**Kick-off: metered power strip for 19-inch racks**

Our server-room customers keep tripping breakers because nobody can see how much current a rack already draws. They want a one-unit power strip with ten outlets and an ammeter on the front. We plan 20,000 a year. It is a mid-priced catalogue product, so cost matters, but not above safety.

**Fit.** One rack unit, 44.45 mm high, with a panel up to 482.6 mm wide. M6 rack screws are 465.1 mm apart and 15.875 mm between heights. Rigid parts behind the panel must pass the 450 mm opening. Allow 60 mm behind the front and 30 mm ahead of it. One person holds the strip while starting the screws: 1.5 kg at most, with cord and plug.

**Power.** 230 V, 16 A, through a 3 m cord with a blue IEC 60309 plug, leaving at the left, where the cable duct is. Outlets are IEC 60320 sheet F (C13), 10 A each. The building's breaker protects the strip; customers want no switch to knock.

**Meter.** Total current to 16 A in 0.1 A steps, readable from 1 m. Users step through readings, and can restart the meter without cutting the outlets.

**Handling.** A plug pulls out with 10 to 50 N. An outlet survives 100 N pushed in or dragged sideways. The cord holds 60 N.

**Safety.** Indoors, IP20, to 40 °C. Live metal stays 3 mm from the enclosure and 5 mm behind the outlet faces. Earth resistance from plug to enclosure is 0.1 ohm at most.

**Later.** Sales expects versions with other outlet counts, so most tooling should carry over.

**Means.** We assemble, wire and test in house. Our usual suppliers cover sheet metal, machining, castings, extrusions, plastics, springs, circuit boards, cable and finishing.

## Design

**Ten outlets and a meter in one row**

The rack fixes most of the outside. I take 481.5 mm over the ears, 43.9 mm for height and 44.4 mm for depth. The body between the ears is 431 mm long, and 429 mm of that is left for the front row.

Which way the outlets stand decides everything behind them. Laid flat, a pair of recesses 30.8 mm wide needs a module of about 69.6 mm, and five take 348 mm. With a meter 115 mm long that makes 463 mm, more than the rack's opening. Stood upright, a pair fits a 53 mm module and five modules take 265 mm. Upright also puts all line slots at one height, all earth slots at another and all neutral slots at a third. Three straight wires can then serve all ten outlets, with no lead to each one.

The wires are 2.5 mm copper: 16 A / 4.91 mm² = 3.3 A/mm². Separate leads would carry the current as well, but they mean cutting, stripping and joining wire at thirty contacts.

The rest of the row is a 24 mm blank, an 18 mm blank and a 7 mm filler. Fewer outlets need only wider blanks and shorter wires, and the outlet tools stay as they are. A sixth pair doesn't fit beside this meter, since the blanks and filler free only 49 mm.

A flush meter is possible. The current transformer hangs behind the board and would then reach 36 mm back, leaving 6 mm for the cord's cores to pass behind it. The display would also sit down among the plugs. I raise the case 22 mm instead. The board then lies ahead of the rack's face, and the transformer reaches only 14 mm behind it.

**An open channel that must not spread**

A folded steel channel of 1 mm weighs about 131 mm² x 431 mm x 7.85 g/cm³ = 0.44 kg, before any rails to hold the modules. An extruded 6063 channel with 1.5 mm walls has about 240 mm² of section and weighs 0.28 kg, with rails, screw ports and a slot for an insulating film already in it. I choose the extrusion. It is sawn to length, drilled once for the earth stud and anodised, with the stud's seat left bare.

Its weakness is the open front. Suppose a plug is dragged sideways with 100 N, and only the module's own 53 mm of wall resists. That wall bends 100 x 41³ / (3 x 70,000 x 14.9) = 2.2 mm. The modules hook only 1 mm behind the ribs. The continuous wall will do better, but I won't rely on it. So each wall gets a nose that hooks over a tie on every module, with 0.25 mm of play. When one wall moves out, the module pulls the other along. With the module pushed hard to one side, 0.75 mm of hook remains. If one tie takes the full 100 N, it sees about 23 MPa. The outlets' snap arms clear the noses by 0.45 mm, and module and body together can shift about 0.4 mm.

The modules slide in from the end and the ears stop them. The row has 0.45 mm of end play, so a 2 mm tongue behind each seam keeps it closed.

The ears are 1.5 mm DC01 steel, stamped and powder coated. If one ear takes the whole 100 N push, the flange sees 100 x 15.5 / 16.4 = 95 MPa beside the bend, below the 140 MPa or more at which DC01 yields. They are stamped 43.7 mm high to leave room for the coat.

**What grips a pin**

Each contact is a phosphor bronze hairpin round its wire, made of 0.6 x 6.5 mm strip. Ribs in the pocket hold the leaves 1.2 mm apart, so a pin finds its way in. The leaves are formed 2° further closed than that, and a 2 mm pin bends each one 0.9 mm in all. Over a developed length of 15.8 mm the force is 3 x 110,000 x 0.117 x 0.9 / 15.8³ = 8.8 N. The stress at the base is 8.8 x 14.7 / 0.39 = 330 MPa. Six leaves at a friction of 0.27 to 0.8 give a withdrawal force of 14 to 42 N.

We need 600,000 contacts a year. Strip of the contact's own width, formed on a multi-slide, leaves no side scrap. Ten contacts are spot-welded to each wire and the whole is tinned.

The bodies and rear covers hold live metal, so they are glass-filled PBT, V0. The frames, blanks and meter case are PC-ABS, V0, all moulded. Keeping frame and body apart gives each its own plastic, and keeps the rail grooves out of the tool that already has pockets and snap arms. The rear cover takes the push on the contacts. On the pull, the wire bears on the body's back.

**Reading 16 A**

A shunt of 5 milliohm would turn 16² x 0.005 = 1.3 W into heat and needs the line core cut. A 1000:1 transformer round the uncut core gives 16 mA, so I buy that. The board carries three 7.6 mm digits, a lamp and two switches; a fused 5 V converter and a processor are still to be added. One switch steps through the readings and the other restarts the meter. Neither touches the outlet circuit. Each has a button, both from the same mould. A 1.6 mm hole over the restart switch would save one button, but a metal pin could slip past the switch onto a board with 230 V.

The cord and plug, cord grip, earth hardware, screws, sleeves and transformer are all bought.

**Putting it together**

Bodies snap into frames, the wires with their contacts press in from behind, and the covers are screwed on. The meter is built as a unit. The cord goes through the left ear and end plate, and its line core through the transformer. On the bench its line and neutral cores are welded to the wire tails, with a separate lead for earth, and sleeved. That lead and the cord's earth core each end in a lug for the stud. The film and stud go into the housing, and the wired row slides in from the left. The earth nuts are tightened through the 42 mm still open at the front, and the two blanks close it. End plates, ears and the cord grip finish the job.

**Check against the memo**

The meter's circuit isn't in the model below yet. That circuit, the open sums and tests, the costing and the answer on post depth hold up its release.

- **Rack unit:** met at rest, at 43.9 mm. I ask the extruder for ±0.3 mm, so the housing is 44.2 mm high at most. Under load the ties stop its open front at 43.9 + 2 x 0.25 = 44.4 mm, before their own tolerance and the noses'. That sum is still to be done, and their play cut if it passes 44.45 mm. A housing drawn at 44.4 mm would have only 0.05 mm to spare, and tight neighbours could rub.
- **Panel width:** met. It is 481.5 mm before the powder coat. At the 0.1 mm a face that the ears' height allows, the coat on tips and legs adds 4 x 0.1 = 0.4 mm and makes it 481.9 mm. That leaves 0.7 mm for the saw and the bends. With each ear 0.5 mm longer it would be 482.9 mm, which is too wide.
- **Rack screws:** met. The 14.4 x 7.5 mm slots take M6 at 465.1 mm, at three heights 15.875 mm apart.
- **450 mm opening:** met at 444.8 mm over cord grip and screw heads, but the grip reaches 225 mm left of centre. The strip must sit up to 2.8 mm to the right, which the slots allow. The cord is hooked behind the left post first and the right end swung in. A post more than about 16 mm deep blocks the cord. That is the price of a side exit. How deep are the customers' posts? Deeper ones need another way out for the cord, still to be worked out.
- **Depth and front:** met, 44.4 mm behind of 60 allowed and 22.8 mm ahead of 30, at the lamp.
- **Mass:** met at 1.3 kg, of which cord and plug are 0.52 kg. That leaves 0.2 kg for the meter's circuit.
- **Supply and outlets:** met in plug, cord length and outlet type. The cord's heat at 16 A and the contacts' at 10 A are still to be worked out for 40 °C, then tested. Ten outlets could ask for 100 A, and only the meter and the building's breaker guard the 16 A.
- **Meter:** missed until the circuit behind the digits and switches is designed, with its fused 5 V converter and processor. The range suits the 20 A transformer; 0.1 A accuracy is to be tested. Digits of 7.6 mm are readable at 1 m, where they span 26 minutes of arc against the usual 16 to 22. Stepping and restart have their switches and buttons.
- **Plug force:** 14 to 42 N calculated, to be tested. Friction alone holds a plug.
- **100 N on an outlet:** ears and ties hold by calculation, as PC-ABS stands about 50 MPa. The outlet's core and floor, which a dragged plug levers on, need their own sum before the test.
- **Cord pull:** met. The grip is rated at 150 N against 60 N, and the ear sees 60 x 37.5 / 4 / 10.7 = 53 MPa at the cord hole.
- **Live metal:** met, 8 mm from the housing at the outlets and 5.8 mm behind their faces. Line and earth contacts are only 2.7 mm apart, with a plastic barrier between. Creepage there is to be checked against IEC 60320, and the meter's 230 V circuit must be laid out to the same 3 mm from the housing.
- **Earth:** the cord's core gives 0.0172 x 3 / 1.5 = 0.034 ohm. The joints are to be tested.
- **IP20:** met by the closed seams and by slots of 5 x 2.5 mm, too narrow for the 12 mm test finger.
- **40 °C:** I estimate 4 W lost inside. Through front and back alone that is 4 / (0.038 x 8) = 13 K, to be tested.
- **Later versions:** met for fewer outlets, as the module tools carry over; missed for more than ten with this meter. Does Sales want twelve? That takes a meter at least 53 - 49 = 4 mm shorter, with new moulds, and another way to the earth nuts.
- **Cost:** not costed. Parts and tooling must be quoted before release. Nine moulds are the largest commitment.

A failed meter means swapping the whole strip, with its loads moved to another feed first.

design.py (build123d, millimetres) builds the pieces and their assembly, and ends with product, the parts list, where each made piece names the folder of its shop programs. Its other words: bodies: what moves as one, the first standing still; joins: how the copies of a body hold; joints: a tree, each at 0 in the pose drawn; flexible: thin and springy; followers: pushed along until they touch; cables: drawn only; order: each copy with the way it comes from, and how far; show: about six seconds of the product at work; stands: false if it is held, hung or bolted down; mounted: what a wall, door or bench holds; yearly: how many are made in a year; spec: the ratings, loads, sizes and flows of such a product; tools: tool points with their payload.

FILE: design.py
"""Metered 1U rack power strip: 230 V, 16 A, ten C13 outlets.

Pieces are drawn as seen from the aisle: x along the strip, y up from its middle, z out of its front face.
"""
from math import radians, tan

from build123d import *

WIDTH, HEIGHT, DEPTH = 481.5, 43.9, 44.4  # leaves room for the coat on the ears and for the extruder's 0.3 either way

# Housing
LENGTH, LIP = 431, 1
WALL = 1.5
RIB_T, RIB_GAP = 1.4, 38.4  # the two ribs that the modules run on
NOSE_T, TIE_T, TIE_H = 1, 1, 2  # a nose on each wall hooks over a tie on the modules, so that the walls can't spread
PORT_Y, PORT_Z = 18.75, -21
PORT_D, PORT_SLIT, PORT_W, PORT_GAP = 2.3, 1.3, 5.2, 34.3  # for ST2.9 screws
LINER_T, LINER_SLOT = 0.5, 0.8
STUD_X, STUD_D, STUD_L = -192, 4, 15  # self-clinching earth stud

# Ears: IEC 60297, M6 screws 465.1 apart
EAR_T, EAR_BEND, EAR_CORNER, EAR_HOLE = 1.5, 1, 4.5, 3.2
EAR_H = HEIGHT - 0.2  # leaves room for the powder coat within one unit
SLOT_L, SLOT_W, SLOT_X, SLOT_PITCH = 14.4, 7.5, 231.2, 15.875

# Modules, from the left
END_T, WIDE_BLANK, NARROW_BLANK, METER_W, FILLER, MODULE = 1, 24, 18, 115, 7, 53
MODULES, SEAM, SEAM_BEVEL = 5, 0.05, 0.25
LAP, LAP_R = 2, 0.4  # a tongue behind each seam, longer than the row's end play
FACE_T, SKIRT, GROOVE, WEB, PLAY, RUN = 2, 5.2, 1.7, 1.4, 0.15, 0.25
DRAFT, ROOT_R = 0.6, 0.5
FACE_H = HEIGHT - 2 * (LIP + RUN)
NECK_H, HOOK_H, ROOM_H = RIB_GAP - 2 * RUN, HEIGHT - 2 * (WALL + RUN), 35  # over the grooves, over the hooks, between the skirts
NOSE_GAP, NOSE_H = HOOK_H - 2 * (TIE_T + RUN + NOSE_T), TIE_H + RIB_T
NOSE_Z = -SKIRT - RUN - NOSE_H / 2
BLANKS_X = -LENGTH / 2 + END_T
METER_X = BLANKS_X + WIDE_BLANK + NARROW_BLANK + METER_W / 2
OUTLETS_X = METER_X + METER_W / 2 + FILLER
MODULE_XS = [OUTLETS_X + (i + 0.5) * MODULE for i in range(MODULES)]

# Twin outlet: IEC 60320 sheet F (C13)
FLANGE_W, FLANGE_H, FLANGE_T, OUTLET_PITCH = 50, 35, 1.6, 23.6
CORE_W, CORE_H, CORE_CUT, CORE_DEPTH = 15.8, 23, 4.6, 18
RECESS_W, RECESS_H, RECESS_CUT, OUTLET_R = 22.5, 30.8, 6, 3  # the draft leaves 22.1 x 30.4 at the floor, for the plug's shroud
PIN_PITCH, EARTH_OFFSET = 7, 4
PINS = {"neutral": (-EARTH_OFFSET / 2, PIN_PITCH), "earth": (EARTH_OFFSET / 2, 0), "line": (-EARTH_OFFSET / 2, -PIN_PITCH)}
PIN_SLOT = (5, 2.5)
SHELL, FLOOR, GATE_ROOM = 1.2, 1.5, 0.5
POCKET, KEEPER_T, KEEPER_L = (7.4, 5.6), 0.9, 1  # a rib at each end of a pocket centres the contact and holds its leaves 1.2 apart
FUNNEL, FUNNEL_DEPTH, SEAT_PLAY = (0.6, 0.2), 2, 0.1  # lead-in of the pockets; play at the barbs and behind the contacts
BARB, BARB_L, ARM_W, ARM_TIP, ARM_ROOT, ARM_SLIT = 0.9, 4, 6, 3.5, 17, 1.2  # snap arms
BOSS_D, BOSS_H, PILOT, SCREW_HOLE = 4.6, 7, 1.75, 2.5  # for ST2.2 x 8 screws
OUTLET_BOSSES = [(4.5, 12.4), (4.5, -12.4)]
COVER_L, COVER_T, COVER_RIB = MODULE - 1, 1.5, 1.2
BODY_W, BODY_H, BODY_DEPTH = OUTLET_PITCH + RECESS_W + 2 * SHELL, RECESS_H + 2 * SHELL, CORE_DEPTH + FLOOR
OUTLET_XS = (-OUTLET_PITCH / 2, OUTLET_PITCH / 2)
ARM_XS = [x - EARTH_OFFSET / 2 for x in OUTLET_XS]

# Contacts and bus wires
CONTACT_T, CONTACT_W, CONTACT_R = 0.6, 6.5, 1.2
CONTACT_BASE, LEAF, LEAN, PRELOAD, FLARE, MOUTH = 0.7, 13, 4.2, 2, 35, 1  # the leaves end 5.8 behind the face, and press a pin of 2 with 9 N each
BUS_D, BUS_L, BUS_TAIL, WELD_L = 2.5, 275, 18, 8  # the cores are welded along the end of each wire's tail
SLEEVE_BORE, SLEEVE_T, SLEEVE_L, LINING = 5, 0.5, 30, 0.05
BUS_X, BUS_Z = OUTLETS_X - BUS_TAIL, -BODY_DEPTH - BUS_D / 2

# Meter
CASE_W, CASE_H, CASE_TOP_W, CASE_PROUD, CASE_KNEE, CASE_DRAFT = 109.5, 39.6, 98, 22, 6.5, 2.5
BAY_W, BAY_H, BAY_DEPTH = 110.7, 40, 0.6
CASE_T, BASE_OPENING = 2, (94, 33)
WINDOW, WINDOW_T, WINDOW_X = 30.5, 1, -22
WINDOW_OPENING, DIGIT, DIGIT_PITCH = (25, 14), (7.6, 12.7, 5.1), 8.4
CONTROLS_X, CONTROL_PITCH = 5.5, 11
DISH_D, DISH_DEPTH, BUTTON_D, LED_D = 8.6, 0.8, 4.2, 3
CASE_BOSSES = [(x, y) for x in (-50.6, 50.6) for y in (-13, 13)]
BOARD_W, BOARD_H, BOARD_T, BOARD_TOP = 94, 32, 1.6, 13
BOARD_BOSSES = [(-30, 12.5), (-30, -12.5), (-6, 12.5), (24, -12.5)]
LINE_PAD, NEUTRAL_PAD = (36.6, -13.4), (44.2, -13.4)
LACE_D, LACE_OFFSET = 2.3, 3.8  # each mains lead is laced through a hole beside its pad
CT_X, CT_D, CT_T, CT_BORE, CT_RISE, CT_PITCH, CT_HOLE = -40, 22, 9, 9, 14.5, 12.7, 1.1
BUTTON_FLANGE, BUTTON_PLAY, SWITCH_H, STROKE, LEAD_PITCH = 6.6, 0.3, 5, 0.25, 2.54
BOARD_Z = BOARD_TOP - BOARD_T
DIGITS = [(WINDOW_X + i * DIGIT_PITCH, 0) for i in (-1, 0, 1)]

# Earth lugs and cord
WASHER_T, END_WASHER_T, NUT_T, LUG_T, LUG_D, LUG_REACH = 0.5, 0.4, 3.2, 1.6, 4.2, 14
LUG_ZS = [WALL - DEPTH + WASHER_T + i * (LUG_T + NUT_T) for i in (0, 1)]  # the cord's lug lies lowest, under a nut of its own
CORD_D, BUSH_HOLE, BUSH_FLATS, BUSH_HEAD, BUSH_HEAD_T, BUSH_NECK, BUSH_TAIL = 9.2, 15.9, 14.3, 18.9, 8, 1.6, 12
PLUG_D, PLUG_GRIP, PLUG_AT = 56, 88, (-365, 120)
SHROUD_D, SHROUD_L, PLUG_CIRCLE, PLUG_PIN, PLUG_EARTH = 43.5, 37, 17.5, 5, 7  # IEC 60309, 16 A, 2P+E, 6h

UP = (Align.CENTER, Align.CENTER, Align.MIN)
DOWN = (Align.CENTER, Align.CENTER, Align.MAX)


def backward(depth=0):
    """A plane this far behind the front face, looking into the housing."""
    return Plane((0, 0, -depth), x_dir=(1, 0, 0), z_dir=(0, 0, -1))


def housing_section():
    inside = HEIGHT - 2 * WALL
    ribs = [(RIB_GAP, -FACE_T - GROOVE / 2, RIB_T), (NOSE_GAP, NOSE_Z - TIE_H / 2, RIB_T),
            (PORT_GAP, PORT_Z, PORT_W), (RIB_GAP, WALL - DEPTH + LINER_SLOT + RIB_T / 2, RIB_T)]
    with BuildSketch() as section:
        with Locations((0, -DEPTH / 2)):
            RectangleRounded(HEIGHT, DEPTH, 0.4)
        Rectangle(inside, 2 * (DEPTH - WALL), mode=Mode.SUBTRACT)
        Rectangle(HEIGHT - 2 * LIP, 2 * (FACE_T + PLAY), mode=Mode.SUBTRACT)
        for gap, z, thick in ribs:  # for the modules, the noses, the screws and the liner
            with Locations((gap / 2, z), Location((-gap / 2, z), 180)):
                RectangleRounded((HEIGHT - gap) / 2 - 0.5, thick, 0.4, align=(Align.MIN, Align.CENTER))
        with Locations((0, NOSE_Z)), GridLocations(NOSE_GAP + NOSE_T, 0, 2, 1):
            RectangleRounded(NOSE_T, NOSE_H, 0.4)
        with Locations((0, PORT_Z)):
            Rectangle(2 * PORT_Y, PORT_SLIT, mode=Mode.SUBTRACT)
            with GridLocations(2 * PORT_Y, 0, 2, 1):
                Circle(PORT_D / 2, mode=Mode.SUBTRACT)
    return section.sketch


def make_housing():
    with BuildPart() as housing:
        with BuildSketch(Plane.YZ):
            add(housing_section())
        extrude(amount=LENGTH / 2, both=True)
        with Locations((STUD_X, 0, -DEPTH)):
            Cylinder(STUD_D / 2, WALL, align=UP, mode=Mode.SUBTRACT)
    return housing.part


def cord_hole():
    with BuildSketch() as hole:
        Circle(BUSH_HOLE / 2)
        Rectangle(BUSH_FLATS, BUSH_HOLE, mode=Mode.INTERSECT)
    return hole.sketch


def make_ear(cord=False):
    """The leg lies on x = 0 against the housing's end; the flange points to +x."""
    reach = (WIDTH - LENGTH) / 2
    with BuildPart() as ear:
        with BuildSketch(Plane.XZ) as profile:
            Polygon((0, 0), (0, -DEPTH), (EAR_T, -DEPTH), (EAR_T, -EAR_T), (reach, -EAR_T), (reach, 0), align=None)
            fillet(profile.vertices().sort_by_distance((EAR_T, -EAR_T, 0))[0], EAR_BEND)
            fillet(profile.vertices().sort_by_distance((0, 0, 0))[0], EAR_BEND + EAR_T)
        extrude(amount=EAR_H / 2, both=True)
        fillet(ear.edges().filter_by(Axis.Z).group_by(Axis.X)[-1], EAR_CORNER)
        with BuildSketch():
            with Locations((SLOT_X - LENGTH / 2, 0)), GridLocations(0, SLOT_PITCH, 1, 3):
                SlotOverall(SLOT_L, SLOT_W)
        extrude(amount=-EAR_T, mode=Mode.SUBTRACT)
        with BuildSketch(Plane.YZ):
            with Locations((PORT_Y, PORT_Z), (-PORT_Y, PORT_Z)):
                Circle(EAR_HOLE / 2)
            if cord:
                with Locations((0, -DEPTH / 2)):
                    add(cord_hole())
        extrude(amount=EAR_T, mode=Mode.SUBTRACT)
    return ear.part


def end_plate_outline(cord=False):
    with BuildSketch() as outline:
        Rectangle(NECK_H, DEPTH - WALL - PLAY, align=(Align.CENTER, Align.MAX))
        Rectangle(FACE_H, FACE_T, align=(Align.CENTER, Align.MAX))
        for gap, z, thick in ((NOSE_GAP, NOSE_Z, NOSE_H), (PORT_GAP, PORT_Z, PORT_W)):
            with Locations((0, z)), GridLocations(HEIGHT, 0, 2, 1):
                RectangleRounded(HEIGHT - gap + 2 * RUN, thick + 2 * RUN, 0.5, mode=Mode.SUBTRACT)
        if cord:
            with Locations((0, -DEPTH / 2)):
                Circle(BUSH_HOLE / 2 + 1, mode=Mode.SUBTRACT)
            with Locations((0, -SKIRT - 1)):  # clears the gate's scar on the wide blank
                Circle(3, mode=Mode.SUBTRACT)
    return outline.sketch


def make_end_plate(cord=False):  # insulates the ear from the wiring
    with BuildPart() as plate:
        add(end_plate_outline(cord))
        extrude(amount=END_T)
    return plate.part


def make_liner():  # covers the housing's back behind the wiring
    with BuildPart() as liner:
        with BuildSketch():
            RectangleRounded(LENGTH - 2 * END_T - 1.2, HOOK_H, 1)
            with Locations((STUD_X + LUG_REACH / 2, 0)):
                RectangleRounded(30, 16, 3, mode=Mode.SUBTRACT)
        extrude(amount=LINER_T)
    return liner.part


def module_block(width, lap=LAP):
    """What all modules start from: a face plate, grooves for the housing's ribs, ties for its noses, and a tongue behind the left neighbour."""
    length = width - SEAM
    with BuildPart() as block:
        with BuildSketch(Plane.XZ) as side:
            Trapezoid(length, SKIRT, 90 - DRAFT, align=(Align.CENTER, Align.MAX))
            chamfer(side.vertices().group_by(Axis.Y)[-1], SEAM_BEVEL)
        extrude(amount=FACE_H / 2, both=True)
        with Locations((0, 0, -FACE_T)), GridLocations(0, FACE_H, 1, 2):
            Box(width, FACE_H - NECK_H, GROOVE, align=DOWN, mode=Mode.SUBTRACT)
            Box(width, FACE_H - HOOK_H, SKIRT, align=DOWN, mode=Mode.SUBTRACT)
        with BuildSketch(backward(SKIRT)) as ties:  # their bevelled ends draw the walls in as the module enters
            with GridLocations(0, HOOK_H - TIE_T, 1, 2):
                Rectangle(length, TIE_T)
            chamfer(ties.vertices().sort_by(Axis.Y)[2:6], TIE_T / 2)
        extrude(amount=TIE_H)
        fillet(block.edges().filter_by(Axis.X).group_by(Axis.Z)[1], LAP_R)
        with BuildSketch(Plane.XZ), Locations((WEB - length / 2, -SKIRT)):
            Rectangle(WEB, RUN + WEB, align=Align.MAX)
            with Locations((0, -RUN)):
                RectangleRounded(WEB + lap, WEB, LAP_R, align=Align.MAX)
        extrude(amount=ROOM_H / 2, both=True)
    return block.part


def make_blank(width, bays=1, lap=LAP):
    """Cored from behind; webs at its ends and between the bays tie its two skirts."""
    pitch = (width - SEAM - WEB) / bays
    with BuildPart() as blank:
        add(module_block(width, lap))
        with BuildSketch(Plane.XY.offset(-SKIRT)), GridLocations(pitch, 0, bays, 1):
            RectangleRounded(pitch - WEB, ROOM_H, 2 * ROOT_R)
        extrude(amount=SKIRT - FACE_T, taper=DRAFT, mode=Mode.SUBTRACT)
        fillet(blank.edges(Select.LAST).group_by(Axis.Z)[-1], ROOT_R)
    return blank.part


def make_outlet_frame():
    with BuildPart() as frame:
        add(module_block(MODULE))
        Box(FLANGE_W + 2 * PLAY, FLANGE_H + 2 * GATE_ROOM, FLANGE_T, align=DOWN, mode=Mode.SUBTRACT)
        with BuildSketch(Plane.XY.offset(-SKIRT)):
            RectangleRounded(BODY_W + 0.4, BODY_H + 0.4, 1)
        extrude(amount=SKIRT, taper=DRAFT, mode=Mode.SUBTRACT)
    return frame.part


def c13(width, height, cut, radius):
    """The outline of a C13 face, with its two cut corners toward +x."""
    with BuildSketch() as outline:
        Rectangle(width, height)
        chamfer(outline.vertices().group_by(Axis.X)[-1], cut)
        fillet(outline.vertices().group_by(Axis.X)[0], radius)
        fillet([v for v in outline.vertices() if v.X > 0], radius / 2)
    return outline.sketch


def arm_slits():
    """Frees the snap arms in the top wall of the two recesses."""
    with BuildPart() as slits:
        with BuildSketch(Plane.XZ.offset(0.5 - RECESS_H / 2)), Locations(*[(x, -ARM_ROOT) for x in ARM_XS]):
            Rectangle(ARM_W + 2 * ARM_SLIT, ARM_ROOT - FLANGE_T, align=(Align.CENTER, Align.MIN))
            Rectangle(ARM_W, ARM_ROOT - ARM_TIP, align=(Align.CENTER, Align.MIN), mode=Mode.SUBTRACT)
        extrude(amount=-2 * SHELL)
    return slits.part


def funnels():
    """Lead a contact's two leaves into a pocket, one on each side of its ribs."""
    side = (POCKET[1] - KEEPER_T) / 2
    with BuildPart() as pair:
        with BuildSketch(Plane.XY.offset(-BODY_DEPTH)), Locations((0, (KEEPER_T + side) / 2)):
            Rectangle(POCKET[0] + 2 * FUNNEL[0], side + 2 * FUNNEL[1])
        with BuildSketch(Plane.XY.offset(FUNNEL_DEPTH - BODY_DEPTH)), Locations((0, (KEEPER_T + side) / 2)):
            Rectangle(POCKET[0] - 0.1, side - 0.1)
        loft()
        mirror(about=Plane.XZ)
    return pair.part


def make_outlet_body():
    core, recess = c13(CORE_W, CORE_H, CORE_CUT, OUTLET_R), c13(RECESS_W, RECESS_H, RECESS_CUT, OUTLET_R)
    outlets = [(x, 0) for x in OUTLET_XS]
    with BuildSketch() as hollow:  # three pockets for the contacts, and three that keep the core's walls even
        add(offset(core, -FACE_T, mode=Mode.PRIVATE))
        with Locations(*PINS.values()):
            Rectangle(POCKET[0] + 2 * SHELL, POCKET[1] + 2 * SHELL, mode=Mode.SUBTRACT)
            Rectangle(*POCKET)
            with GridLocations(POCKET[0] - KEEPER_L, 0, 2, 1):
                Rectangle(KEEPER_L, KEEPER_T, mode=Mode.SUBTRACT)
    with BuildPart() as body:
        Box(FLANGE_W, FLANGE_H, FLANGE_T, align=DOWN)
        for x in OUTLET_XS:
            with BuildSketch(backward(FLANGE_T)), Locations((x, 0)):
                add(offset(recess, SHELL, mode=Mode.PRIVATE))
            extrude(amount=BODY_DEPTH - FLANGE_T, taper=DRAFT)
        with BuildSketch(backward()), Locations(*outlets):
            add(recess)
        extrude(amount=CORE_DEPTH, taper=DRAFT, mode=Mode.SUBTRACT)
        with BuildSketch(Plane.XY.offset(-CORE_DEPTH)), Locations(*outlets):
            add(core)
        extrude(amount=CORE_DEPTH, taper=DRAFT)
        with BuildSketch(Plane.XY.offset(-BODY_DEPTH)), Locations(*outlets):
            add(hollow.sketch)
        extrude(amount=BODY_DEPTH - FACE_T, taper=DRAFT, mode=Mode.SUBTRACT)
        with Locations(*outlets), Locations(*PINS.values()):
            Box(*PIN_SLOT, FACE_T, align=DOWN, mode=Mode.SUBTRACT)
            add(funnels(), mode=Mode.SUBTRACT)
        add([arm_slits(), arm_slits().mirror(Plane.XZ)], mode=Mode.SUBTRACT)
        for x in ARM_XS:  # barbs that catch behind the frame
            with BuildSketch(Plane.YZ.offset(x)):
                y, z = BODY_H / 2, -SKIRT - SEAT_PLAY
                Polygon((y - 0.5, z), (y - 0.5, z - BARB_L), (y + BARB, z - 0.5), (y + BARB, z), align=None)
                mirror(about=Plane.YZ)
            extrude(amount=ARM_W / 2, both=True)
        with BuildSketch(backward(BODY_DEPTH)), Locations(*OUTLET_BOSSES):
            Circle(BOSS_D / 2)
        extrude(amount=BOSS_H, taper=DRAFT)
        with Locations((0, 0, -BODY_DEPTH)), Locations(*OUTLET_BOSSES):
            Cylinder(PILOT / 2, BOSS_H, align=DOWN, mode=Mode.SUBTRACT)
    return body.part


def make_rear_cover():
    rim, seat = BOSS_H - PLAY, BOSS_H - BUS_D - CONTACT_T - SEAT_PLAY
    with BuildPart() as cover:
        Box(COVER_L, BODY_H, COVER_T, align=DOWN)
        with BuildSketch():
            Rectangle(COVER_L, BODY_H)
        extrude(amount=rim, taper=DRAFT)
        with BuildSketch(backward(-rim)):  # a channel for each wire, with barriers between
            Rectangle(COVER_L - 2 * COVER_RIB, BODY_H - 2 * COVER_RIB)
            with GridLocations(0, PIN_PITCH, 1, 2):
                Rectangle(COVER_L, COVER_RIB, mode=Mode.SUBTRACT)
        extrude(amount=rim, taper=DRAFT, mode=Mode.SUBTRACT)
        with BuildSketch(backward(-rim)), GridLocations(0, PIN_PITCH, 1, 3):  # flared notches that find the wires and keep them apart
            Rectangle(COVER_L + 2, BUS_D + 1)
        extrude(amount=rim - seat, taper=8, mode=Mode.SUBTRACT)
        with BuildSketch(), GridLocations(0, PIN_PITCH, 1, 3):  # ribs that take the plug's push on the contacts
            Rectangle(COVER_L - COVER_RIB, COVER_RIB)
        extrude(amount=seat, taper=DRAFT)
        fillet(cover.faces().filter_by(Plane.XY).group_by(Axis.Z)[1].edges().filter_by(Axis.X), ROOT_R)
        with Locations(*OUTLET_BOSSES):
            Hole(SCREW_HOLE / 2)
    return cover.part


def make_contact():  # a hairpin round the bus wire, which runs along x through the origin
    with BuildPart() as contact:
        with BuildSketch(Plane.YZ):
            with BuildLine():
                base = Line((0, -BUS_D / 2), (CONTACT_BASE / 2, -BUS_D / 2))
                heel = JernArc(base @ 1, base % 1, CONTACT_R, 90 + LEAN)
                leaf = Line(heel @ 1, heel @ 1 + (heel % 1) * LEAF)
                throat = JernArc(leaf @ 1, leaf % 1, CONTACT_R + CONTACT_T, -FLARE)
                Line(throat @ 1, throat @ 1 + (throat % 1) * MOUTH)
                offset(amount=CONTACT_T, side=Side.RIGHT)
            make_face()
            mirror(about=Plane.YZ)
        extrude(amount=CONTACT_W / 2, both=True)
    return contact.part


def make_bus_wire():
    with BuildPart() as wire:
        with BuildSketch(Plane.YZ):
            Circle(BUS_D / 2)
        extrude(amount=BUS_L)
    return wire.part


def case_hull(inset):
    """The meter's shape, this far inside its skin: a plinth, then sloping ends."""
    foot, knee, top = CASE_W / 2 - inset, CASE_W / 2 - inset - CASE_KNEE * tan(radians(CASE_DRAFT)), CASE_PROUD - inset
    with BuildPart() as hull:
        with BuildSketch(Plane.XZ) as side:
            crown = CASE_TOP_W / 2 - 0.7 * inset
            Polygon((-foot, -BAY_DEPTH), (foot, -BAY_DEPTH), (knee, CASE_KNEE), (crown, top), (-crown, top), (-knee, CASE_KNEE), align=None)
            fillet(side.vertices().group_by(Axis.Y)[1], 6 - inset)
        extrude(amount=CASE_H, both=True)
        with BuildSketch(Plane.YZ), Locations((0, -BAY_DEPTH)):
            Trapezoid(CASE_H - 2 * inset, top + BAY_DEPTH, 90 - CASE_DRAFT, align=(Align.CENTER, Align.MIN))
        extrude(amount=CASE_W, both=True, mode=Mode.INTERSECT)
        corners = [e for e in hull.edges() if abs((e @ 0 - e @ 1).Z) > 0.1]
        fillet(corners, 1.6 - inset / 2)
        fillet(hull.faces().sort_by(Axis.Z)[-1].edges(), 0.8 - inset / 5)
    return hull.part

def make_meter_cover():
    ceiling, inside = CASE_PROUD - CASE_T, case_hull(CASE_T)
    with BuildPart() as cover:
        add(inside)  # the room inside, less its bosses, which are cored right up to the wall
        for bosses, z in ((BOARD_BOSSES, BOARD_TOP), (CASE_BOSSES, -BAY_DEPTH)):
            with BuildSketch(Plane.XY.offset(ceiling)), Locations(*bosses):
                slope = (ceiling - z) * tan(radians(DRAFT))
                Circle(BOSS_D / 2 + slope)
                Circle(PILOT / 2 - slope, mode=Mode.SUBTRACT)
            extrude(amount=z - ceiling, taper=DRAFT, mode=Mode.SUBTRACT)
        room = cover.part
        add(case_hull(0))
        add(room, mode=Mode.SUBTRACT)
        with Locations((WINDOW_X, 0, CASE_PROUD)):
            Box(WINDOW + 2 * PLAY, WINDOW + 2 * PLAY, WINDOW_T, align=DOWN, mode=Mode.SUBTRACT)
            Box(*WINDOW_OPENING, CASE_T, align=DOWN, mode=Mode.SUBTRACT)
        with Locations((CONTROLS_X, 0, CASE_PROUD)):
            with Locations((0, 0), (0, CONTROL_PITCH)):
                CounterBoreHole(BUTTON_D / 2 + PLAY, DISH_D / 2, DISH_DEPTH, CASE_T)
            with Locations((0, -CONTROL_PITCH)):
                CounterSinkHole(LED_D / 2 + PLAY, LED_D / 2 + 0.6, CASE_T)
    return cover.part

def make_meter_base():
    with BuildPart() as base:
        add(make_blank(METER_W))
        with BuildSketch():
            RectangleRounded(BAY_W, BAY_H, 1.8)
        extrude(amount=-BAY_DEPTH, mode=Mode.SUBTRACT)
        with BuildSketch():
            RectangleRounded(*BASE_OPENING, 2)
            with Locations(*CASE_BOSSES):
                Circle(SCREW_HOLE / 2)
        extrude(amount=-FACE_T, mode=Mode.SUBTRACT)
    return base.part


def make_window():
    with BuildPart() as window:
        with BuildSketch():
            RectangleRounded(WINDOW, WINDOW, 0.5)
        extrude(amount=WINDOW_T)
    return window.part


def make_button():
    """Stands on the switch; its flange keeps it under the cover."""
    seat = BOARD_TOP + SWITCH_H
    with BuildPart() as button:
        Cylinder(BUTTON_FLANGE / 2, CASE_PROUD - CASE_T - seat - BUTTON_PLAY, align=UP)
        Cylinder(BUTTON_D / 2, CASE_PROUD + 0.3 - seat, align=UP)
        fillet(button.edges().sort_by(Axis.Z)[-1], 0.5)
    return button.part


def make_board():
    with BuildPart() as board:
        with BuildSketch():
            RectangleRounded(BOARD_W, BOARD_H, 1)
            with Locations(*BOARD_BOSSES):
                Circle(SCREW_HOLE / 2, mode=Mode.SUBTRACT)
            with Locations((CONTROLS_X, -CONTROL_PITCH)), GridLocations(LEAD_PITCH, 0, 2, 1):
                Circle(0.45, mode=Mode.SUBTRACT)
            with Locations((CT_X, 0)), GridLocations(0, CT_PITCH, 1, 2):
                Circle(CT_HOLE / 2, mode=Mode.SUBTRACT)
            with Locations(*DIGITS), GridLocations(2 * LEAD_PITCH, LEAD_PITCH, 2, 5):
                Circle(0.4, mode=Mode.SUBTRACT)
            with Locations(LINE_PAD, NEUTRAL_PAD):
                Circle(0.575, mode=Mode.SUBTRACT)
                with Locations((-LACE_OFFSET, 0)):
                    Circle(LACE_D / 2, mode=Mode.SUBTRACT)
        extrude(amount=BOARD_T)
    return board.part


# Bought parts
def make_screw(d, length, head_d, head_h):
    """Pan-head tapping screw with a cross recess."""
    with BuildPart() as screw:
        with BuildSketch(Plane.XZ) as half:
            Polygon((0, -length), (0.1 * d, -length), (d / 2, 0.8 * d - length), (d / 2, 0), (head_d / 2, 0), (head_d / 2, head_h), (0, head_h), align=None)
            fillet(half.vertices().sort_by_distance((head_d / 2, head_h, 0))[0], head_h / 2)
        revolve(axis=Axis.Z)
        with Locations((0, 0, head_h)), PolarLocations(0, 2, angular_range=180):
            Box(d, d / 4, head_h / 2, align=DOWN, mode=Mode.SUBTRACT)
    return screw.part


def make_stud():  # self-clinching, FH-M4; its flush head of 5.9 and its ribs sink into the wall as it is pressed, and are left out
    with BuildPart() as stud:
        Cylinder(STUD_D / 2, STUD_L, align=UP)
        chamfer(stud.edges().sort_by(Axis.Z)[-1], 0.45)
    return stud.part


def make_toothed_washer(bore, d, thickness):  # its twisted teeth are drawn flat
    with BuildPart() as washer:
        with BuildSketch():
            Circle(d / 2)
            Circle(bore / 2, mode=Mode.SUBTRACT)
            with PolarLocations(d / 2, 8):
                Rectangle(d / 4, d / 8, mode=Mode.SUBTRACT)
        extrude(amount=thickness)
    return washer.part


def make_nut():
    with BuildPart() as nut:
        with BuildSketch():
            RegularPolygon(3.5, 6, major_radius=False, rotation=30)
            Circle(STUD_D / 2, mode=Mode.SUBTRACT)
        extrude(amount=NUT_T)
    return nut.part


def make_lug():
    with BuildPart() as lug:
        with BuildSketch():
            Circle(4)
            Rectangle(4, 8, align=(Align.MIN, Align.CENTER))
            Circle(2.15, mode=Mode.SUBTRACT)
        extrude(amount=LUG_T)
        with BuildSketch(Plane.YZ.offset(4)), Locations((0, LUG_T / 2)):
            RectangleRounded(8, LUG_T, 0.3)
        with BuildSketch(Plane.YZ.offset(LUG_REACH / 2)), Locations((0, LUG_D / 2)):
            RectangleRounded(LUG_D, LUG_D, LUG_D / 2 - 0.02)
        loft()
        with BuildSketch(Plane.YZ.offset(LUG_REACH / 2)), Locations((0, LUG_D / 2)):
            Circle(LUG_D / 2)
            Circle(1.3, mode=Mode.SUBTRACT)
        extrude(amount=LUG_REACH / 2)
    return lug.part


def make_sleeve():  # as shrunk: over the cores and their weld, then tight on the bus wire, whose end is the origin
    bore = [(BUS_TAIL - SLEEVE_L, SLEEVE_BORE / 2), (WELD_L, SLEEVE_BORE / 2), (WELD_L + 3, BUS_D / 2 + LINING), (BUS_TAIL, BUS_D / 2 + LINING)]
    with BuildPart() as sleeve:
        with BuildSketch():
            Polygon(*bore, *[(x, r + SLEEVE_T) for x, r in reversed(bore)], align=None)
        revolve(axis=Axis.X)
    return sleeve.part


def make_bushing():
    """Its head stands on z = 0; the cone snaps behind the ear."""
    with BuildPart() as bushing:
        Cylinder(BUSH_HOLE / 2 - 0.1, BUSH_NECK, align=DOWN)
        with Locations((0, 0, -BUSH_NECK)):
            Cone(BUSH_HOLE / 2 - 0.9, BUSH_HOLE / 2 + 0.5, BUSH_TAIL - BUSH_NECK, align=DOWN)
        Box(BUSH_FLATS - 0.2, 2 * BUSH_HOLE, 2 * BUSH_TAIL, mode=Mode.INTERSECT)
        with BuildSketch():
            Circle(BUSH_HEAD / 2)
            Rectangle(BUSH_FLATS + 2.4, BUSH_HEAD, mode=Mode.INTERSECT)
        extrude(amount=BUSH_HEAD_T)
        fillet(bushing.faces().sort_by(Axis.Z)[-1].edges(), 0.8)
        Hole(CORD_D / 2 - 0.2)  # the ridges that grip the cord are one tight bore
        Box(0.3, 2 * BUSH_HOLE, BUSH_TAIL, align=DOWN, mode=Mode.SUBTRACT)
    return bushing.part


def make_plug():
    """The pins stand on z = 0, inside the shroud; the cord enters the far end of the grip."""
    with BuildPart() as plug:
        with BuildSketch(Plane.XZ):
            Polygon((0, -PLUG_GRIP), (13, -PLUG_GRIP), (16, -84), (16, -66), (22, -43), (24, -6), (PLUG_D / 2, -6), (PLUG_D / 2, 0),
                    (SHROUD_D / 2, 0), (SHROUD_D / 2, SHROUD_L), (19, SHROUD_L), (19, 0), (0, 0), align=None)
        revolve(axis=Axis.Z)
        with Locations((0, SHROUD_D / 2 + 0.5)):
            Cylinder(3, SHROUD_L, align=UP)  # key
    return plug.part


def make_plug_pin(d, length):
    with BuildPart() as pin:
        Cylinder(d / 2, length, align=UP)
        chamfer(pin.edges().sort_by(Axis.Z)[-1], 1)
    return pin.part


def make_switch_body():
    with BuildPart() as body:
        Box(6, 6, 3.5, align=UP)
        with GridLocations(0, 4.5, 1, 2):
            Box(9, 0.7, 0.3, align=UP)
        with Locations((0, 0, 3.5)):
            Hole(1.85, 1.3)
    return body.part


def make_switch_plunger():
    with BuildPart() as plunger:
        with Locations((0, 0, SWITCH_H)):
            Cylinder(1.75, 2.3, align=DOWN)
    return plunger.part


def make_led():
    """Stands on its leads, with the board's top at z = 0."""
    tip = CASE_PROUD + 0.8 - BOARD_TOP
    with BuildPart() as led:
        with Locations((0, 0, tip)):
            Cylinder(LED_D / 2, 5.2, align=DOWN)
        fillet(led.edges().sort_by(Axis.Z)[-1], LED_D / 2 - 0.1)
        with Locations((0, 0, tip - 5.2)):
            Cylinder(1.9, 1, align=UP)
            with GridLocations(LEAD_PITCH, 0, 2, 1):
                Cylinder(0.35, tip - 5.2 + BOARD_T + 1, align=DOWN)
    return led.part


def make_digit():
    """Seven segments and a point, with the board's top at z = 0."""
    with BuildPart() as digit:
        Box(*DIGIT, align=UP)
        with BuildSketch(Plane.XY.offset(DIGIT[2])):
            with GridLocations(0, 3.6, 1, 3):
                SlotOverall(3, 0.7)
            with GridLocations(3.9, 3.6, 2, 2):
                SlotOverall(3, 0.7, rotation=90)
            with Locations((3, -3.8)):
                Circle(0.4)
        extrude(amount=-0.1, mode=Mode.SUBTRACT)
        with GridLocations(2 * LEAD_PITCH, LEAD_PITCH, 2, 5):
            Box(0.3, 0.5, BOARD_T + 1.5, align=DOWN)
    return digit.part


def make_transformer():
    """Hangs from the board's back at z = 0; the line core runs through it along x."""
    with BuildPart() as transformer:
        with BuildSketch(Plane.YZ):
            Rectangle(CT_D - 4, CT_RISE, align=(Align.CENTER, Align.MAX))
            with Locations((0, -CT_RISE)):
                Circle(CT_D / 2)
                Circle(CT_BORE / 2, mode=Mode.SUBTRACT)
        extrude(amount=CT_T / 2, both=True)
        with GridLocations(0, CT_PITCH, 1, 2):
            Cylinder(0.45, BOARD_T + 1.5, align=UP)
    return transformer.part


FRONT = Location((0, 0, HEIGHT / 2), (90, 0, 0))


def at(x=0, y=0, z=0, turn=(0, 0, 0)):
    """A place on the strip, as it stands in the rack."""
    return FRONT * Location((x, y, z), turn)


def in_meter(x=0, y=0, z=0, turn=(0, 0, 0)):
    return at(METER_X + x, y, z, turn)


if __name__ == "__main__":
    frame, outlet, rear_cover, contact, bus_wire = make_outlet_frame(), make_outlet_body(), make_rear_cover(), make_contact(), make_bus_wire()
    end_screw, screw = make_screw(2.9, 13, 5.5, 2.4), make_screw(2.2, 8, 4.2, 1.8)
    washer, end_washer = make_toothed_washer(4.3, 8, WASHER_T), make_toothed_washer(3.2, 6, END_WASHER_T)
    lug, nut, sleeve = make_lug(), make_nut(), make_sleeve()
    button, switch, plunger, digit = make_button(), make_switch_body(), make_switch_plunger(), make_digit()
    plug, plug_pin = Location((*PLUG_AT, PLUG_D / 2), (-90, 0, 180)) * Pos(0, 0, PLUG_GRIP), make_plug_pin(PLUG_PIN, SHROUD_L - 3)
    end, cover_z = LENGTH / 2, -BODY_DEPTH - BOSS_H
    ports = [at(s * (end + EAR_T), y, PORT_Z, (0, s * 90, 0)) for s in (-1, 1) for y in (-PORT_Y, PORT_Y)]
    assembly = Compound(children=[
        at() * make_housing(),  # Housing-1
        at(-end, turn=(0, 0, 180)) * make_ear(cord=True),  # Left ear-1
        at(end) * make_ear(),  # Right ear-1
        *[port * end_washer for port in ports],  # End washer
        *[port * Pos(Z=END_WASHER_T) * end_screw for port in ports],  # End screw
        at(-end, turn=(90, 90, 0)) * make_end_plate(cord=True),  # Left end plate-1
        at(end - END_T, turn=(90, 90, 0)) * make_end_plate(),  # Right end plate-1
        at(z=WALL - DEPTH) * make_liner(),  # Liner-1
        at(BLANKS_X + WIDE_BLANK / 2) * make_blank(WIDE_BLANK, bays=2, lap=0),  # Wide blank-1
        at(BLANKS_X + WIDE_BLANK + NARROW_BLANK / 2) * make_blank(NARROW_BLANK, bays=2),  # Narrow blank-1
        at(OUTLETS_X - FILLER / 2) * make_blank(FILLER),  # Filler-1
        *[at(x) * frame for x in MODULE_XS],  # Outlet frame
        *[at(x) * outlet for x in MODULE_XS],  # Outlet body
        *[at(x, 0, cover_z) * rear_cover for x in MODULE_XS],  # Rear cover
        *[at(x + u, y, cover_z - COVER_T, (180, 0, 0)) * screw for x in MODULE_XS for u, y in OUTLET_BOSSES],  # Cover screw
        *[at(x + o + u, y, BUS_Z) * contact for u, y in PINS.values() for x in MODULE_XS for o in OUTLET_XS],  # Contact
        *[at(BUS_X, y, BUS_Z) * bus_wire for _, y in PINS.values()],  # Bus wire
        *[at(BUS_X, y, BUS_Z) * sleeve for _, y in PINS.values()],  # Sleeve
        in_meter() * make_meter_base(),  # Meter base-1
        in_meter() * make_meter_cover(),  # Meter cover-1
        in_meter(WINDOW_X, 0, CASE_PROUD - WINDOW_T) * make_window(),  # Window-1
        *[in_meter(CONTROLS_X, y, BOARD_TOP + SWITCH_H) * button for y in (0, CONTROL_PITCH)],  # Button
        in_meter(z=BOARD_Z) * make_board(),  # Meter board-1
        *[in_meter(CONTROLS_X, y, BOARD_TOP) * switch for y in (0, CONTROL_PITCH)],  # Switch body
        *[in_meter(CONTROLS_X, y, BOARD_TOP) * plunger for y in (0, CONTROL_PITCH)],  # Switch plunger
        in_meter(CONTROLS_X, -CONTROL_PITCH, BOARD_TOP) * make_led(),  # Run LED-1
        *[in_meter(x, y, BOARD_TOP) * digit for x, y in DIGITS],  # LED digit
        in_meter(CT_X, 0, BOARD_Z) * make_transformer(),  # Current transformer-1
        *[in_meter(x, y, BOARD_Z, (180, 0, 0)) * screw for x, y in BOARD_BOSSES],  # Board screw
        *[in_meter(x, y, -FACE_T, (180, 0, 0)) * screw for x, y in CASE_BOSSES],  # Meter screw
        at(STUD_X, 0, -DEPTH) * make_stud(),  # Earth stud-1
        *[at(STUD_X, 0, z) * washer for z in (LUG_ZS[0] - WASHER_T, LUG_ZS[1] + LUG_T)],  # Toothed washer
        *[at(STUD_X, 0, z) * lug for z in LUG_ZS],  # Earth lug
        *[at(STUD_X, 0, z) * nut for z in (LUG_ZS[0] + LUG_T, LUG_ZS[1] + LUG_T + WASHER_T)],  # Earth nut
        at(-end - EAR_T, 0, -DEPTH / 2, (-90, -90, 0)) * make_bushing(),  # Strain relief-1
        plug * make_plug(),  # Plug-1
        plug * Pos(0, PLUG_CIRCLE / 2) * make_plug_pin(PLUG_EARTH, SHROUD_L - 1),  # Plug earth pin-1
        *[plug * Rot(Z=angle) * Pos(0, PLUG_CIRCLE / 2) * plug_pin for angle in (120, 240)],  # Plug pin
    ])


def point(x, y, z):
    return list(at(x, y, z).position)


def copies(name, count, first=1):
    return [f"{name}-{i}" for i in range(first, first + count)]


def wire(d, finish, *path):
    """A cable through points on the strip, each with its direction."""
    return {"d": d, "finish": finish, "through": [["frame", point(*p), [way[0], -way[2], way[1]]] for p, way in path]}


def onto_bus(y, z):
    """Through a sleeve, z off its middle, to the weld."""
    return [((BUS_X + BUS_TAIL - SLEEVE_L - 2, y, BUS_Z + z), RIGHT), ((BUS_X + WELD_L / 2, y, BUS_Z + z), RIGHT)]


def from_pad(x, y):
    """From a pad over the board's front, and back through the hole beside it."""
    return [((METER_X + x, y, BOARD_Z), [0, 0, 1]), ((METER_X + x - LACE_OFFSET / 2, y, BOARD_TOP + 3), LEFT), ((METER_X + x - LACE_OFFSET, y, BOARD_Z - 2), [0, 0, -1])]


def put(names, way, travel):
    return {"put": [names] if isinstance(names, str) else names, "from": way, "travel": travel}


def moulded(folder, material="PC-ABS V0"):
    return {"folder": folder, "material": material, "finish": "#2c2f32 plastic"}


def bought(name, material, finish, grams):
    return {"bought": name, "material": material, "finish": finish, "grams": grams}


AHEAD, BEHIND, LEFT, RIGHT = [0, -1, 0], [0, 1, 0], [-1, 0, 0], [1, 0, 0]
OUTLETS = 2 * MODULES
CORD_END, CT_Z = BUSH_TAIL - LENGTH / 2 - EAR_T, BOARD_Z - CT_RISE
BARREL_X, BARREL_ZS = STUD_X + LUG_REACH - 2, [z + LUG_D / 2 for z in LUG_ZS]
LINE_Y, NEUTRAL_Y = PINS["line"][1], PINS["neutral"][1]
LIVE_PLASTIC = "PBT-GF30 V0"  # for what carries live metal
PLUG = "mains plug IEC 60309 16 A 230 V 2P+E, with 3 m cord 3 x 1.5 mm2"
SWITCH = "tactile switch 6 x 6 x 5, surface mount, 1.6 N"

product = {
    "name": "1U rack power distribution unit, 230 V 16 A, ten C13 outlets, with ammeter",
    "yearly": 20000,
    "pieces": {
        "Housing": {"folder": "housing", "material": "aluminium 6063-T6", "finish": "#34363b anodised aluminium"},
        "Left ear": {"folder": "left_ear", "material": "steel DC01", "finish": "#323538 paint"},
        "Right ear": {"folder": "right_ear", "material": "steel DC01", "finish": "#323538 paint"},
        "Left end plate": {"folder": "left_end_plate", "material": "PC V0", "finish": "#2c2f32 plastic"},
        "Right end plate": {"folder": "right_end_plate", "material": "PC V0", "finish": "#2c2f32 plastic"},
        "Liner": {"folder": "liner", "material": "PC V0", "finish": "white plastic"},
        "Wide blank": moulded("wide_blank"),
        "Narrow blank": moulded("narrow_blank"),
        "Filler": moulded("filler"),
        "Outlet frame": moulded("outlet_frame"),
        "Outlet body": moulded("outlet_body", LIVE_PLASTIC),
        "Rear cover": moulded("rear_cover", LIVE_PLASTIC),
        "Meter base": moulded("meter_base"),
        "Meter cover": moulded("meter_cover"),
        "Button": moulded("button"),
        "Window": {"folder": "window", "material": "PC V0", "finish": "#3d2b30 clear"},
        "Contact": {"folder": "contact", "material": "phosphor bronze", "finish": "tin", "flexible": True},
        "Bus wire": {"folder": "bus_wire", "material": "copper", "finish": "tin"},
        "Meter board": {"folder": "meter_board", "material": "FR4", "finish": "black"},
        "End screw": {"bought": "TAPPING 2.9x13", "finish": "blackened steel"},
        "Cover screw": {"bought": "TAPPING 2.2x8"},
        "Board screw": {"bought": "TAPPING 2.2x8"},
        "Meter screw": {"bought": "TAPPING 2.2x8"},
        "Earth stud": {"bought": "STUD M4x15"},
        "Earth nut": {"bought": "ISO4032 M4"},
        "Toothed washer": bought("toothed lock washer DIN 6797 A, M4", "spring steel", "zinc steel", 0.1),
        "End washer": bought("toothed lock washer DIN 6797 A, M3", "spring steel", "blackened steel", 0.05),  # black zinc; earths the ear through its screw
        "Earth lug": bought("bare ring terminal 2.5 mm2, M4", "copper, tinned", "tin", 1.2),
        "Sleeve": bought("heat-shrink sleeve 6/2 x 30, adhesive-lined, flame-retardant, 600 V 125 C", "polyolefin", "black plastic", 0.3),
        "Switch body": bought(SWITCH, "pa6", "black plastic", 0.25),
        "Switch plunger": bought(SWITCH, "pom", "grey plastic", 0.03),
        "Run LED": bought("green LED lamp 3 mm, 2 V 10 mA, long leads", "epoxy", "#3f8f5a plastic", 0.15),
        "LED digit": bought("red seven-segment LED display 7.6 mm, common cathode, 2 V 3 mA a segment", "epoxy", "#38262a plastic", 0.7),
        "Current transformer": bought("current transformer 20 A, 1000:1, ring core, board mount", "PBT", "black plastic", 12),
        "Strain relief": bought("snap-in cord grip bushing for a hole of 15.9 x 14.3, panels to 1.6 and a 9.2 mm cord, holds 150 N", "pa6", "black plastic", 3),
        "Plug": bought(PLUG, "pa6", "#1f56a8 plastic", 500),
        "Plug earth pin": bought(PLUG, "brass", "nickel", 11),
        "Plug pin": bought(PLUG, "brass", "nickel", 6),
    },
    "bodies": {"frame": [], "button": ["Button-1"], "switch": ["Switch plunger-1"], "reset": ["Button-2"], "reset_switch": ["Switch plunger-2"]},
    "joins": [
        *[[f"Outlet body-{i + 1}", f"Outlet frame-{i + 1}", "snap"] for i in range(MODULES)],
        *[[name, f"Bus wire-{i // OUTLETS + 1}", "weld"] for i, name in enumerate(copies("Contact", 3 * OUTLETS))],  # spot-welded at the base, in a jig; the heels stay free to flex
        *[[f"Sleeve-{i}", f"Bus wire-{i}", "glue"] for i in (1, 2, 3)],  # by its hot-melt lining, as it is shrunk on
        *[[name, "Meter board-1", "solder"] for name in ("Switch body-1", "Switch body-2", "Run LED-1", *copies("LED digit", 3), "Current transformer-1")],
        ["Window-1", "Meter cover-1", "glue"],
        ["Earth stud-1", "Housing-1", "press"],  # self-clinching, in a spot left bare
        ["Strain relief-1", "Left ear-1", "snap"],
    ],
    "joints": [{"name": name, "type": "slide", "on": "frame", "moves": name, "at": point(METER_X + CONTROLS_X, y, BOARD_TOP + SWITCH_H), "axis": BEHIND, "range": [-play, STROKE]}
               for name, y, play in (("button", 0, BUTTON_PLAY), ("switch", 0, 0), ("reset", CONTROL_PITCH, BUTTON_PLAY), ("reset_switch", CONTROL_PITCH, 0))],
    "followers": [{"joint": "switch", "between": ["Switch plunger-1", "Button-1"], "toward": -1},
                  {"joint": "reset_switch", "between": ["Switch plunger-2", "Button-2"], "toward": -1}],
    "cables": [  # resistance-welded to the bus wires, crimped one to a lug, soldered to the board; none is listed as a join
        {"d": CORD_D, "finish": "black rubber", "through": [  # the 3 m cord is drawn short
            ["frame", [*PLUG_AT, PLUG_D / 2], AHEAD], ["frame", [-300, 38, 32], [1, -0.6, -0.1]],
            ["frame", point(-WIDTH / 2, 0, -DEPTH / 2), RIGHT], ["frame", point(CORD_END, 0, -DEPTH / 2), RIGHT]]},
        wire(3, "brown plastic", ((CORD_END, -2, -DEPTH / 2 + 1), RIGHT), ((METER_X + CT_X, 0, CT_Z - 2), RIGHT), *onto_bus(LINE_Y, -1)),
        wire(3, "blue plastic", ((CORD_END, 2, -DEPTH / 2 + 1), RIGHT), *onto_bus(NEUTRAL_Y, -1)),
        wire(3, "#8fb52a plastic", ((CORD_END, 0, -DEPTH / 2 - 2), RIGHT), ((BARREL_X, 13, -29), RIGHT),  # the earth core has a loop, so that it fails last
             ((BARREL_X + 22, 8, -38), [0, -1, -0.6]), ((BARREL_X, 0, BARREL_ZS[0]), LEFT)),
        wire(3, "#8fb52a plastic", ((BARREL_X, 0, BARREL_ZS[1]), RIGHT), *onto_bus(0, -1)),
        *[wire(2, finish, *from_pad(*pad), ((METER_X + pad[0] - 9, pad[1] + 1, -8), [-1, 0.3, -1]), ((BUS_X - 26, bus_y - 1, BUS_Z + 6), [0, 0.2, -1]), *onto_bus(bus_y, 1.5))
          for finish, pad, bus_y in (("brown plastic", LINE_PAD, LINE_Y), ("blue plastic", NEUTRAL_PAD, NEUTRAL_Y))],
    ],

    "order": [
        *[{"group": name, "steps": [{"put": copies("Contact", OUTLETS, i * OUTLETS + 1)}, put(f"Bus wire-{i + 1}", LEFT, BUS_L)]} for i, name in enumerate(PINS)],
        {"group": "outlets", "steps": [  # lined up in a jig
            *[put(name, RIGHT, 10) for name in copies("Outlet frame", MODULES)], put(copies("Outlet body", MODULES), AHEAD, 30), *[put(f"@{name}", BEHIND, 30) for name in PINS],
            put(copies("Rear cover", MODULES), BEHIND, 15), put(copies("Cover screw", OUTLETS), BEHIND, 15),
            put(copies("Sleeve", 3), LEFT, SLEEVE_L)]},  # they wait on the cores until these are welded, with the electrodes before and behind the bare tails
        {"group": "board", "steps": [
            {"put": ["Meter board-1"]}, *[put([f"Switch body-{i}", f"Switch plunger-{i}"], AHEAD, 15) for i in (1, 2)],
            put(["Run LED-1", *copies("LED digit", 3)], AHEAD, 15), put("Current transformer-1", BEHIND, 15)]},
        {"group": "meter", "steps": [
            {"put": ["Meter cover-1"]}, put("Window-1", AHEAD, 15), put(copies("Button", 2), BEHIND, 30), put("@board", BEHIND, 30),
            put(copies("Board screw", 4), BEHIND, 30), put("Meter base-1", BEHIND, 30), put(copies("Meter screw", 4), BEHIND, 15)]},
        {"put": ["Housing-1"]}, put("Liner-1", RIGHT, LENGTH), put("Earth stud-1", BEHIND, 15),
        # Cord, meter and outlets are wired on the bench, and slide in as one row
        put("@outlets", LEFT, LENGTH), put("Filler-1", LEFT, 170), put("@meter", LEFT, 170),
        *[put(name, AHEAD, 50) for name in ("Toothed washer-1", "Earth lug-1", "Earth nut-1", "Earth lug-2", "Toothed washer-2", "Earth nut-2")],
        put("Narrow blank-1", LEFT, 50), put("Wide blank-1", LEFT, 30),
        put("Right end plate-1", RIGHT, 15), put("Right ear-1", RIGHT, 15), put(copies("End washer", 2, 3), RIGHT, 20), put(copies("End screw", 2, 3), RIGHT, 20),
        put("Left end plate-1", LEFT, 15), put("Left ear-1", LEFT, 15), put(copies("End washer", 2), LEFT, 20), put(copies("End screw", 2), LEFT, 20),
        # The plug comes on its cord, which is threaded through the left ear and end plate before the wiring
        put("Strain relief-1", LEFT, 30), put(["Plug-1", "Plug earth pin-1", *copies("Plug pin", 2)], BEHIND, 30),
    ],
    "show": [{"light": True, "seconds": 1.5}, {"move": {"button": STROKE}, "seconds": 0.8}, {"move": {"button": -BUTTON_PLAY}, "seconds": 0.8}, {"move": {"button": 0}, "seconds": 0.3},
             {"move": {"reset": STROKE}, "seconds": 0.6}, {"light": False, "seconds": 0.4}, {"move": {"reset": -BUTTON_PLAY}, "seconds": 0.6}, {"move": {"reset": 0}, "seconds": 0.3}, {"light": True, "seconds": 1.3}],
    "stands": False,
    "mounted": ["Left ear-1", "Right ear-1"],
    "spec": {
        "volts": 230, "watts": 4, "ip": 20, "grams": 1300,  # watts: the loss inside the housing, while 3680 pass through; the cord sheds 20 more along its 3 m
        "mates": [["Left ear-1", "rack 19 1U"], ["Outlet body-1", "C13"], ["Plug-1", "IEC 60309 16"]],
        "loads": [*[{"on": "Outlet body-3", "newtons": newtons, "way": way, "at": point(MODULE_XS[2] + OUTLET_XS[0] - EARTH_OFFSET, 0, 0)}
                    for newtons, way in ((100, BEHIND), (50, AHEAD), (100, [0, 0, -1]))],  # a plug, in, out and dragged down; its forces are put on the core's face
                  {"on": "Strain relief-1", "newtons": 60, "way": LEFT}],
        "swap": {"pull": AHEAD, "grip": "Meter cover-1", "tools": True},  # the whole strip is swapped; its meter is built in
        "amps": {**dict.fromkeys(copies("Bus wire", 3), 16), "Contact-1": 10},
        "live": dict.fromkeys(["Bus wire-1", "Bus wire-3", *copies("Contact", OUTLETS), *copies("Contact", OUTLETS, 2 * OUTLETS + 1)], 230),
    },
}
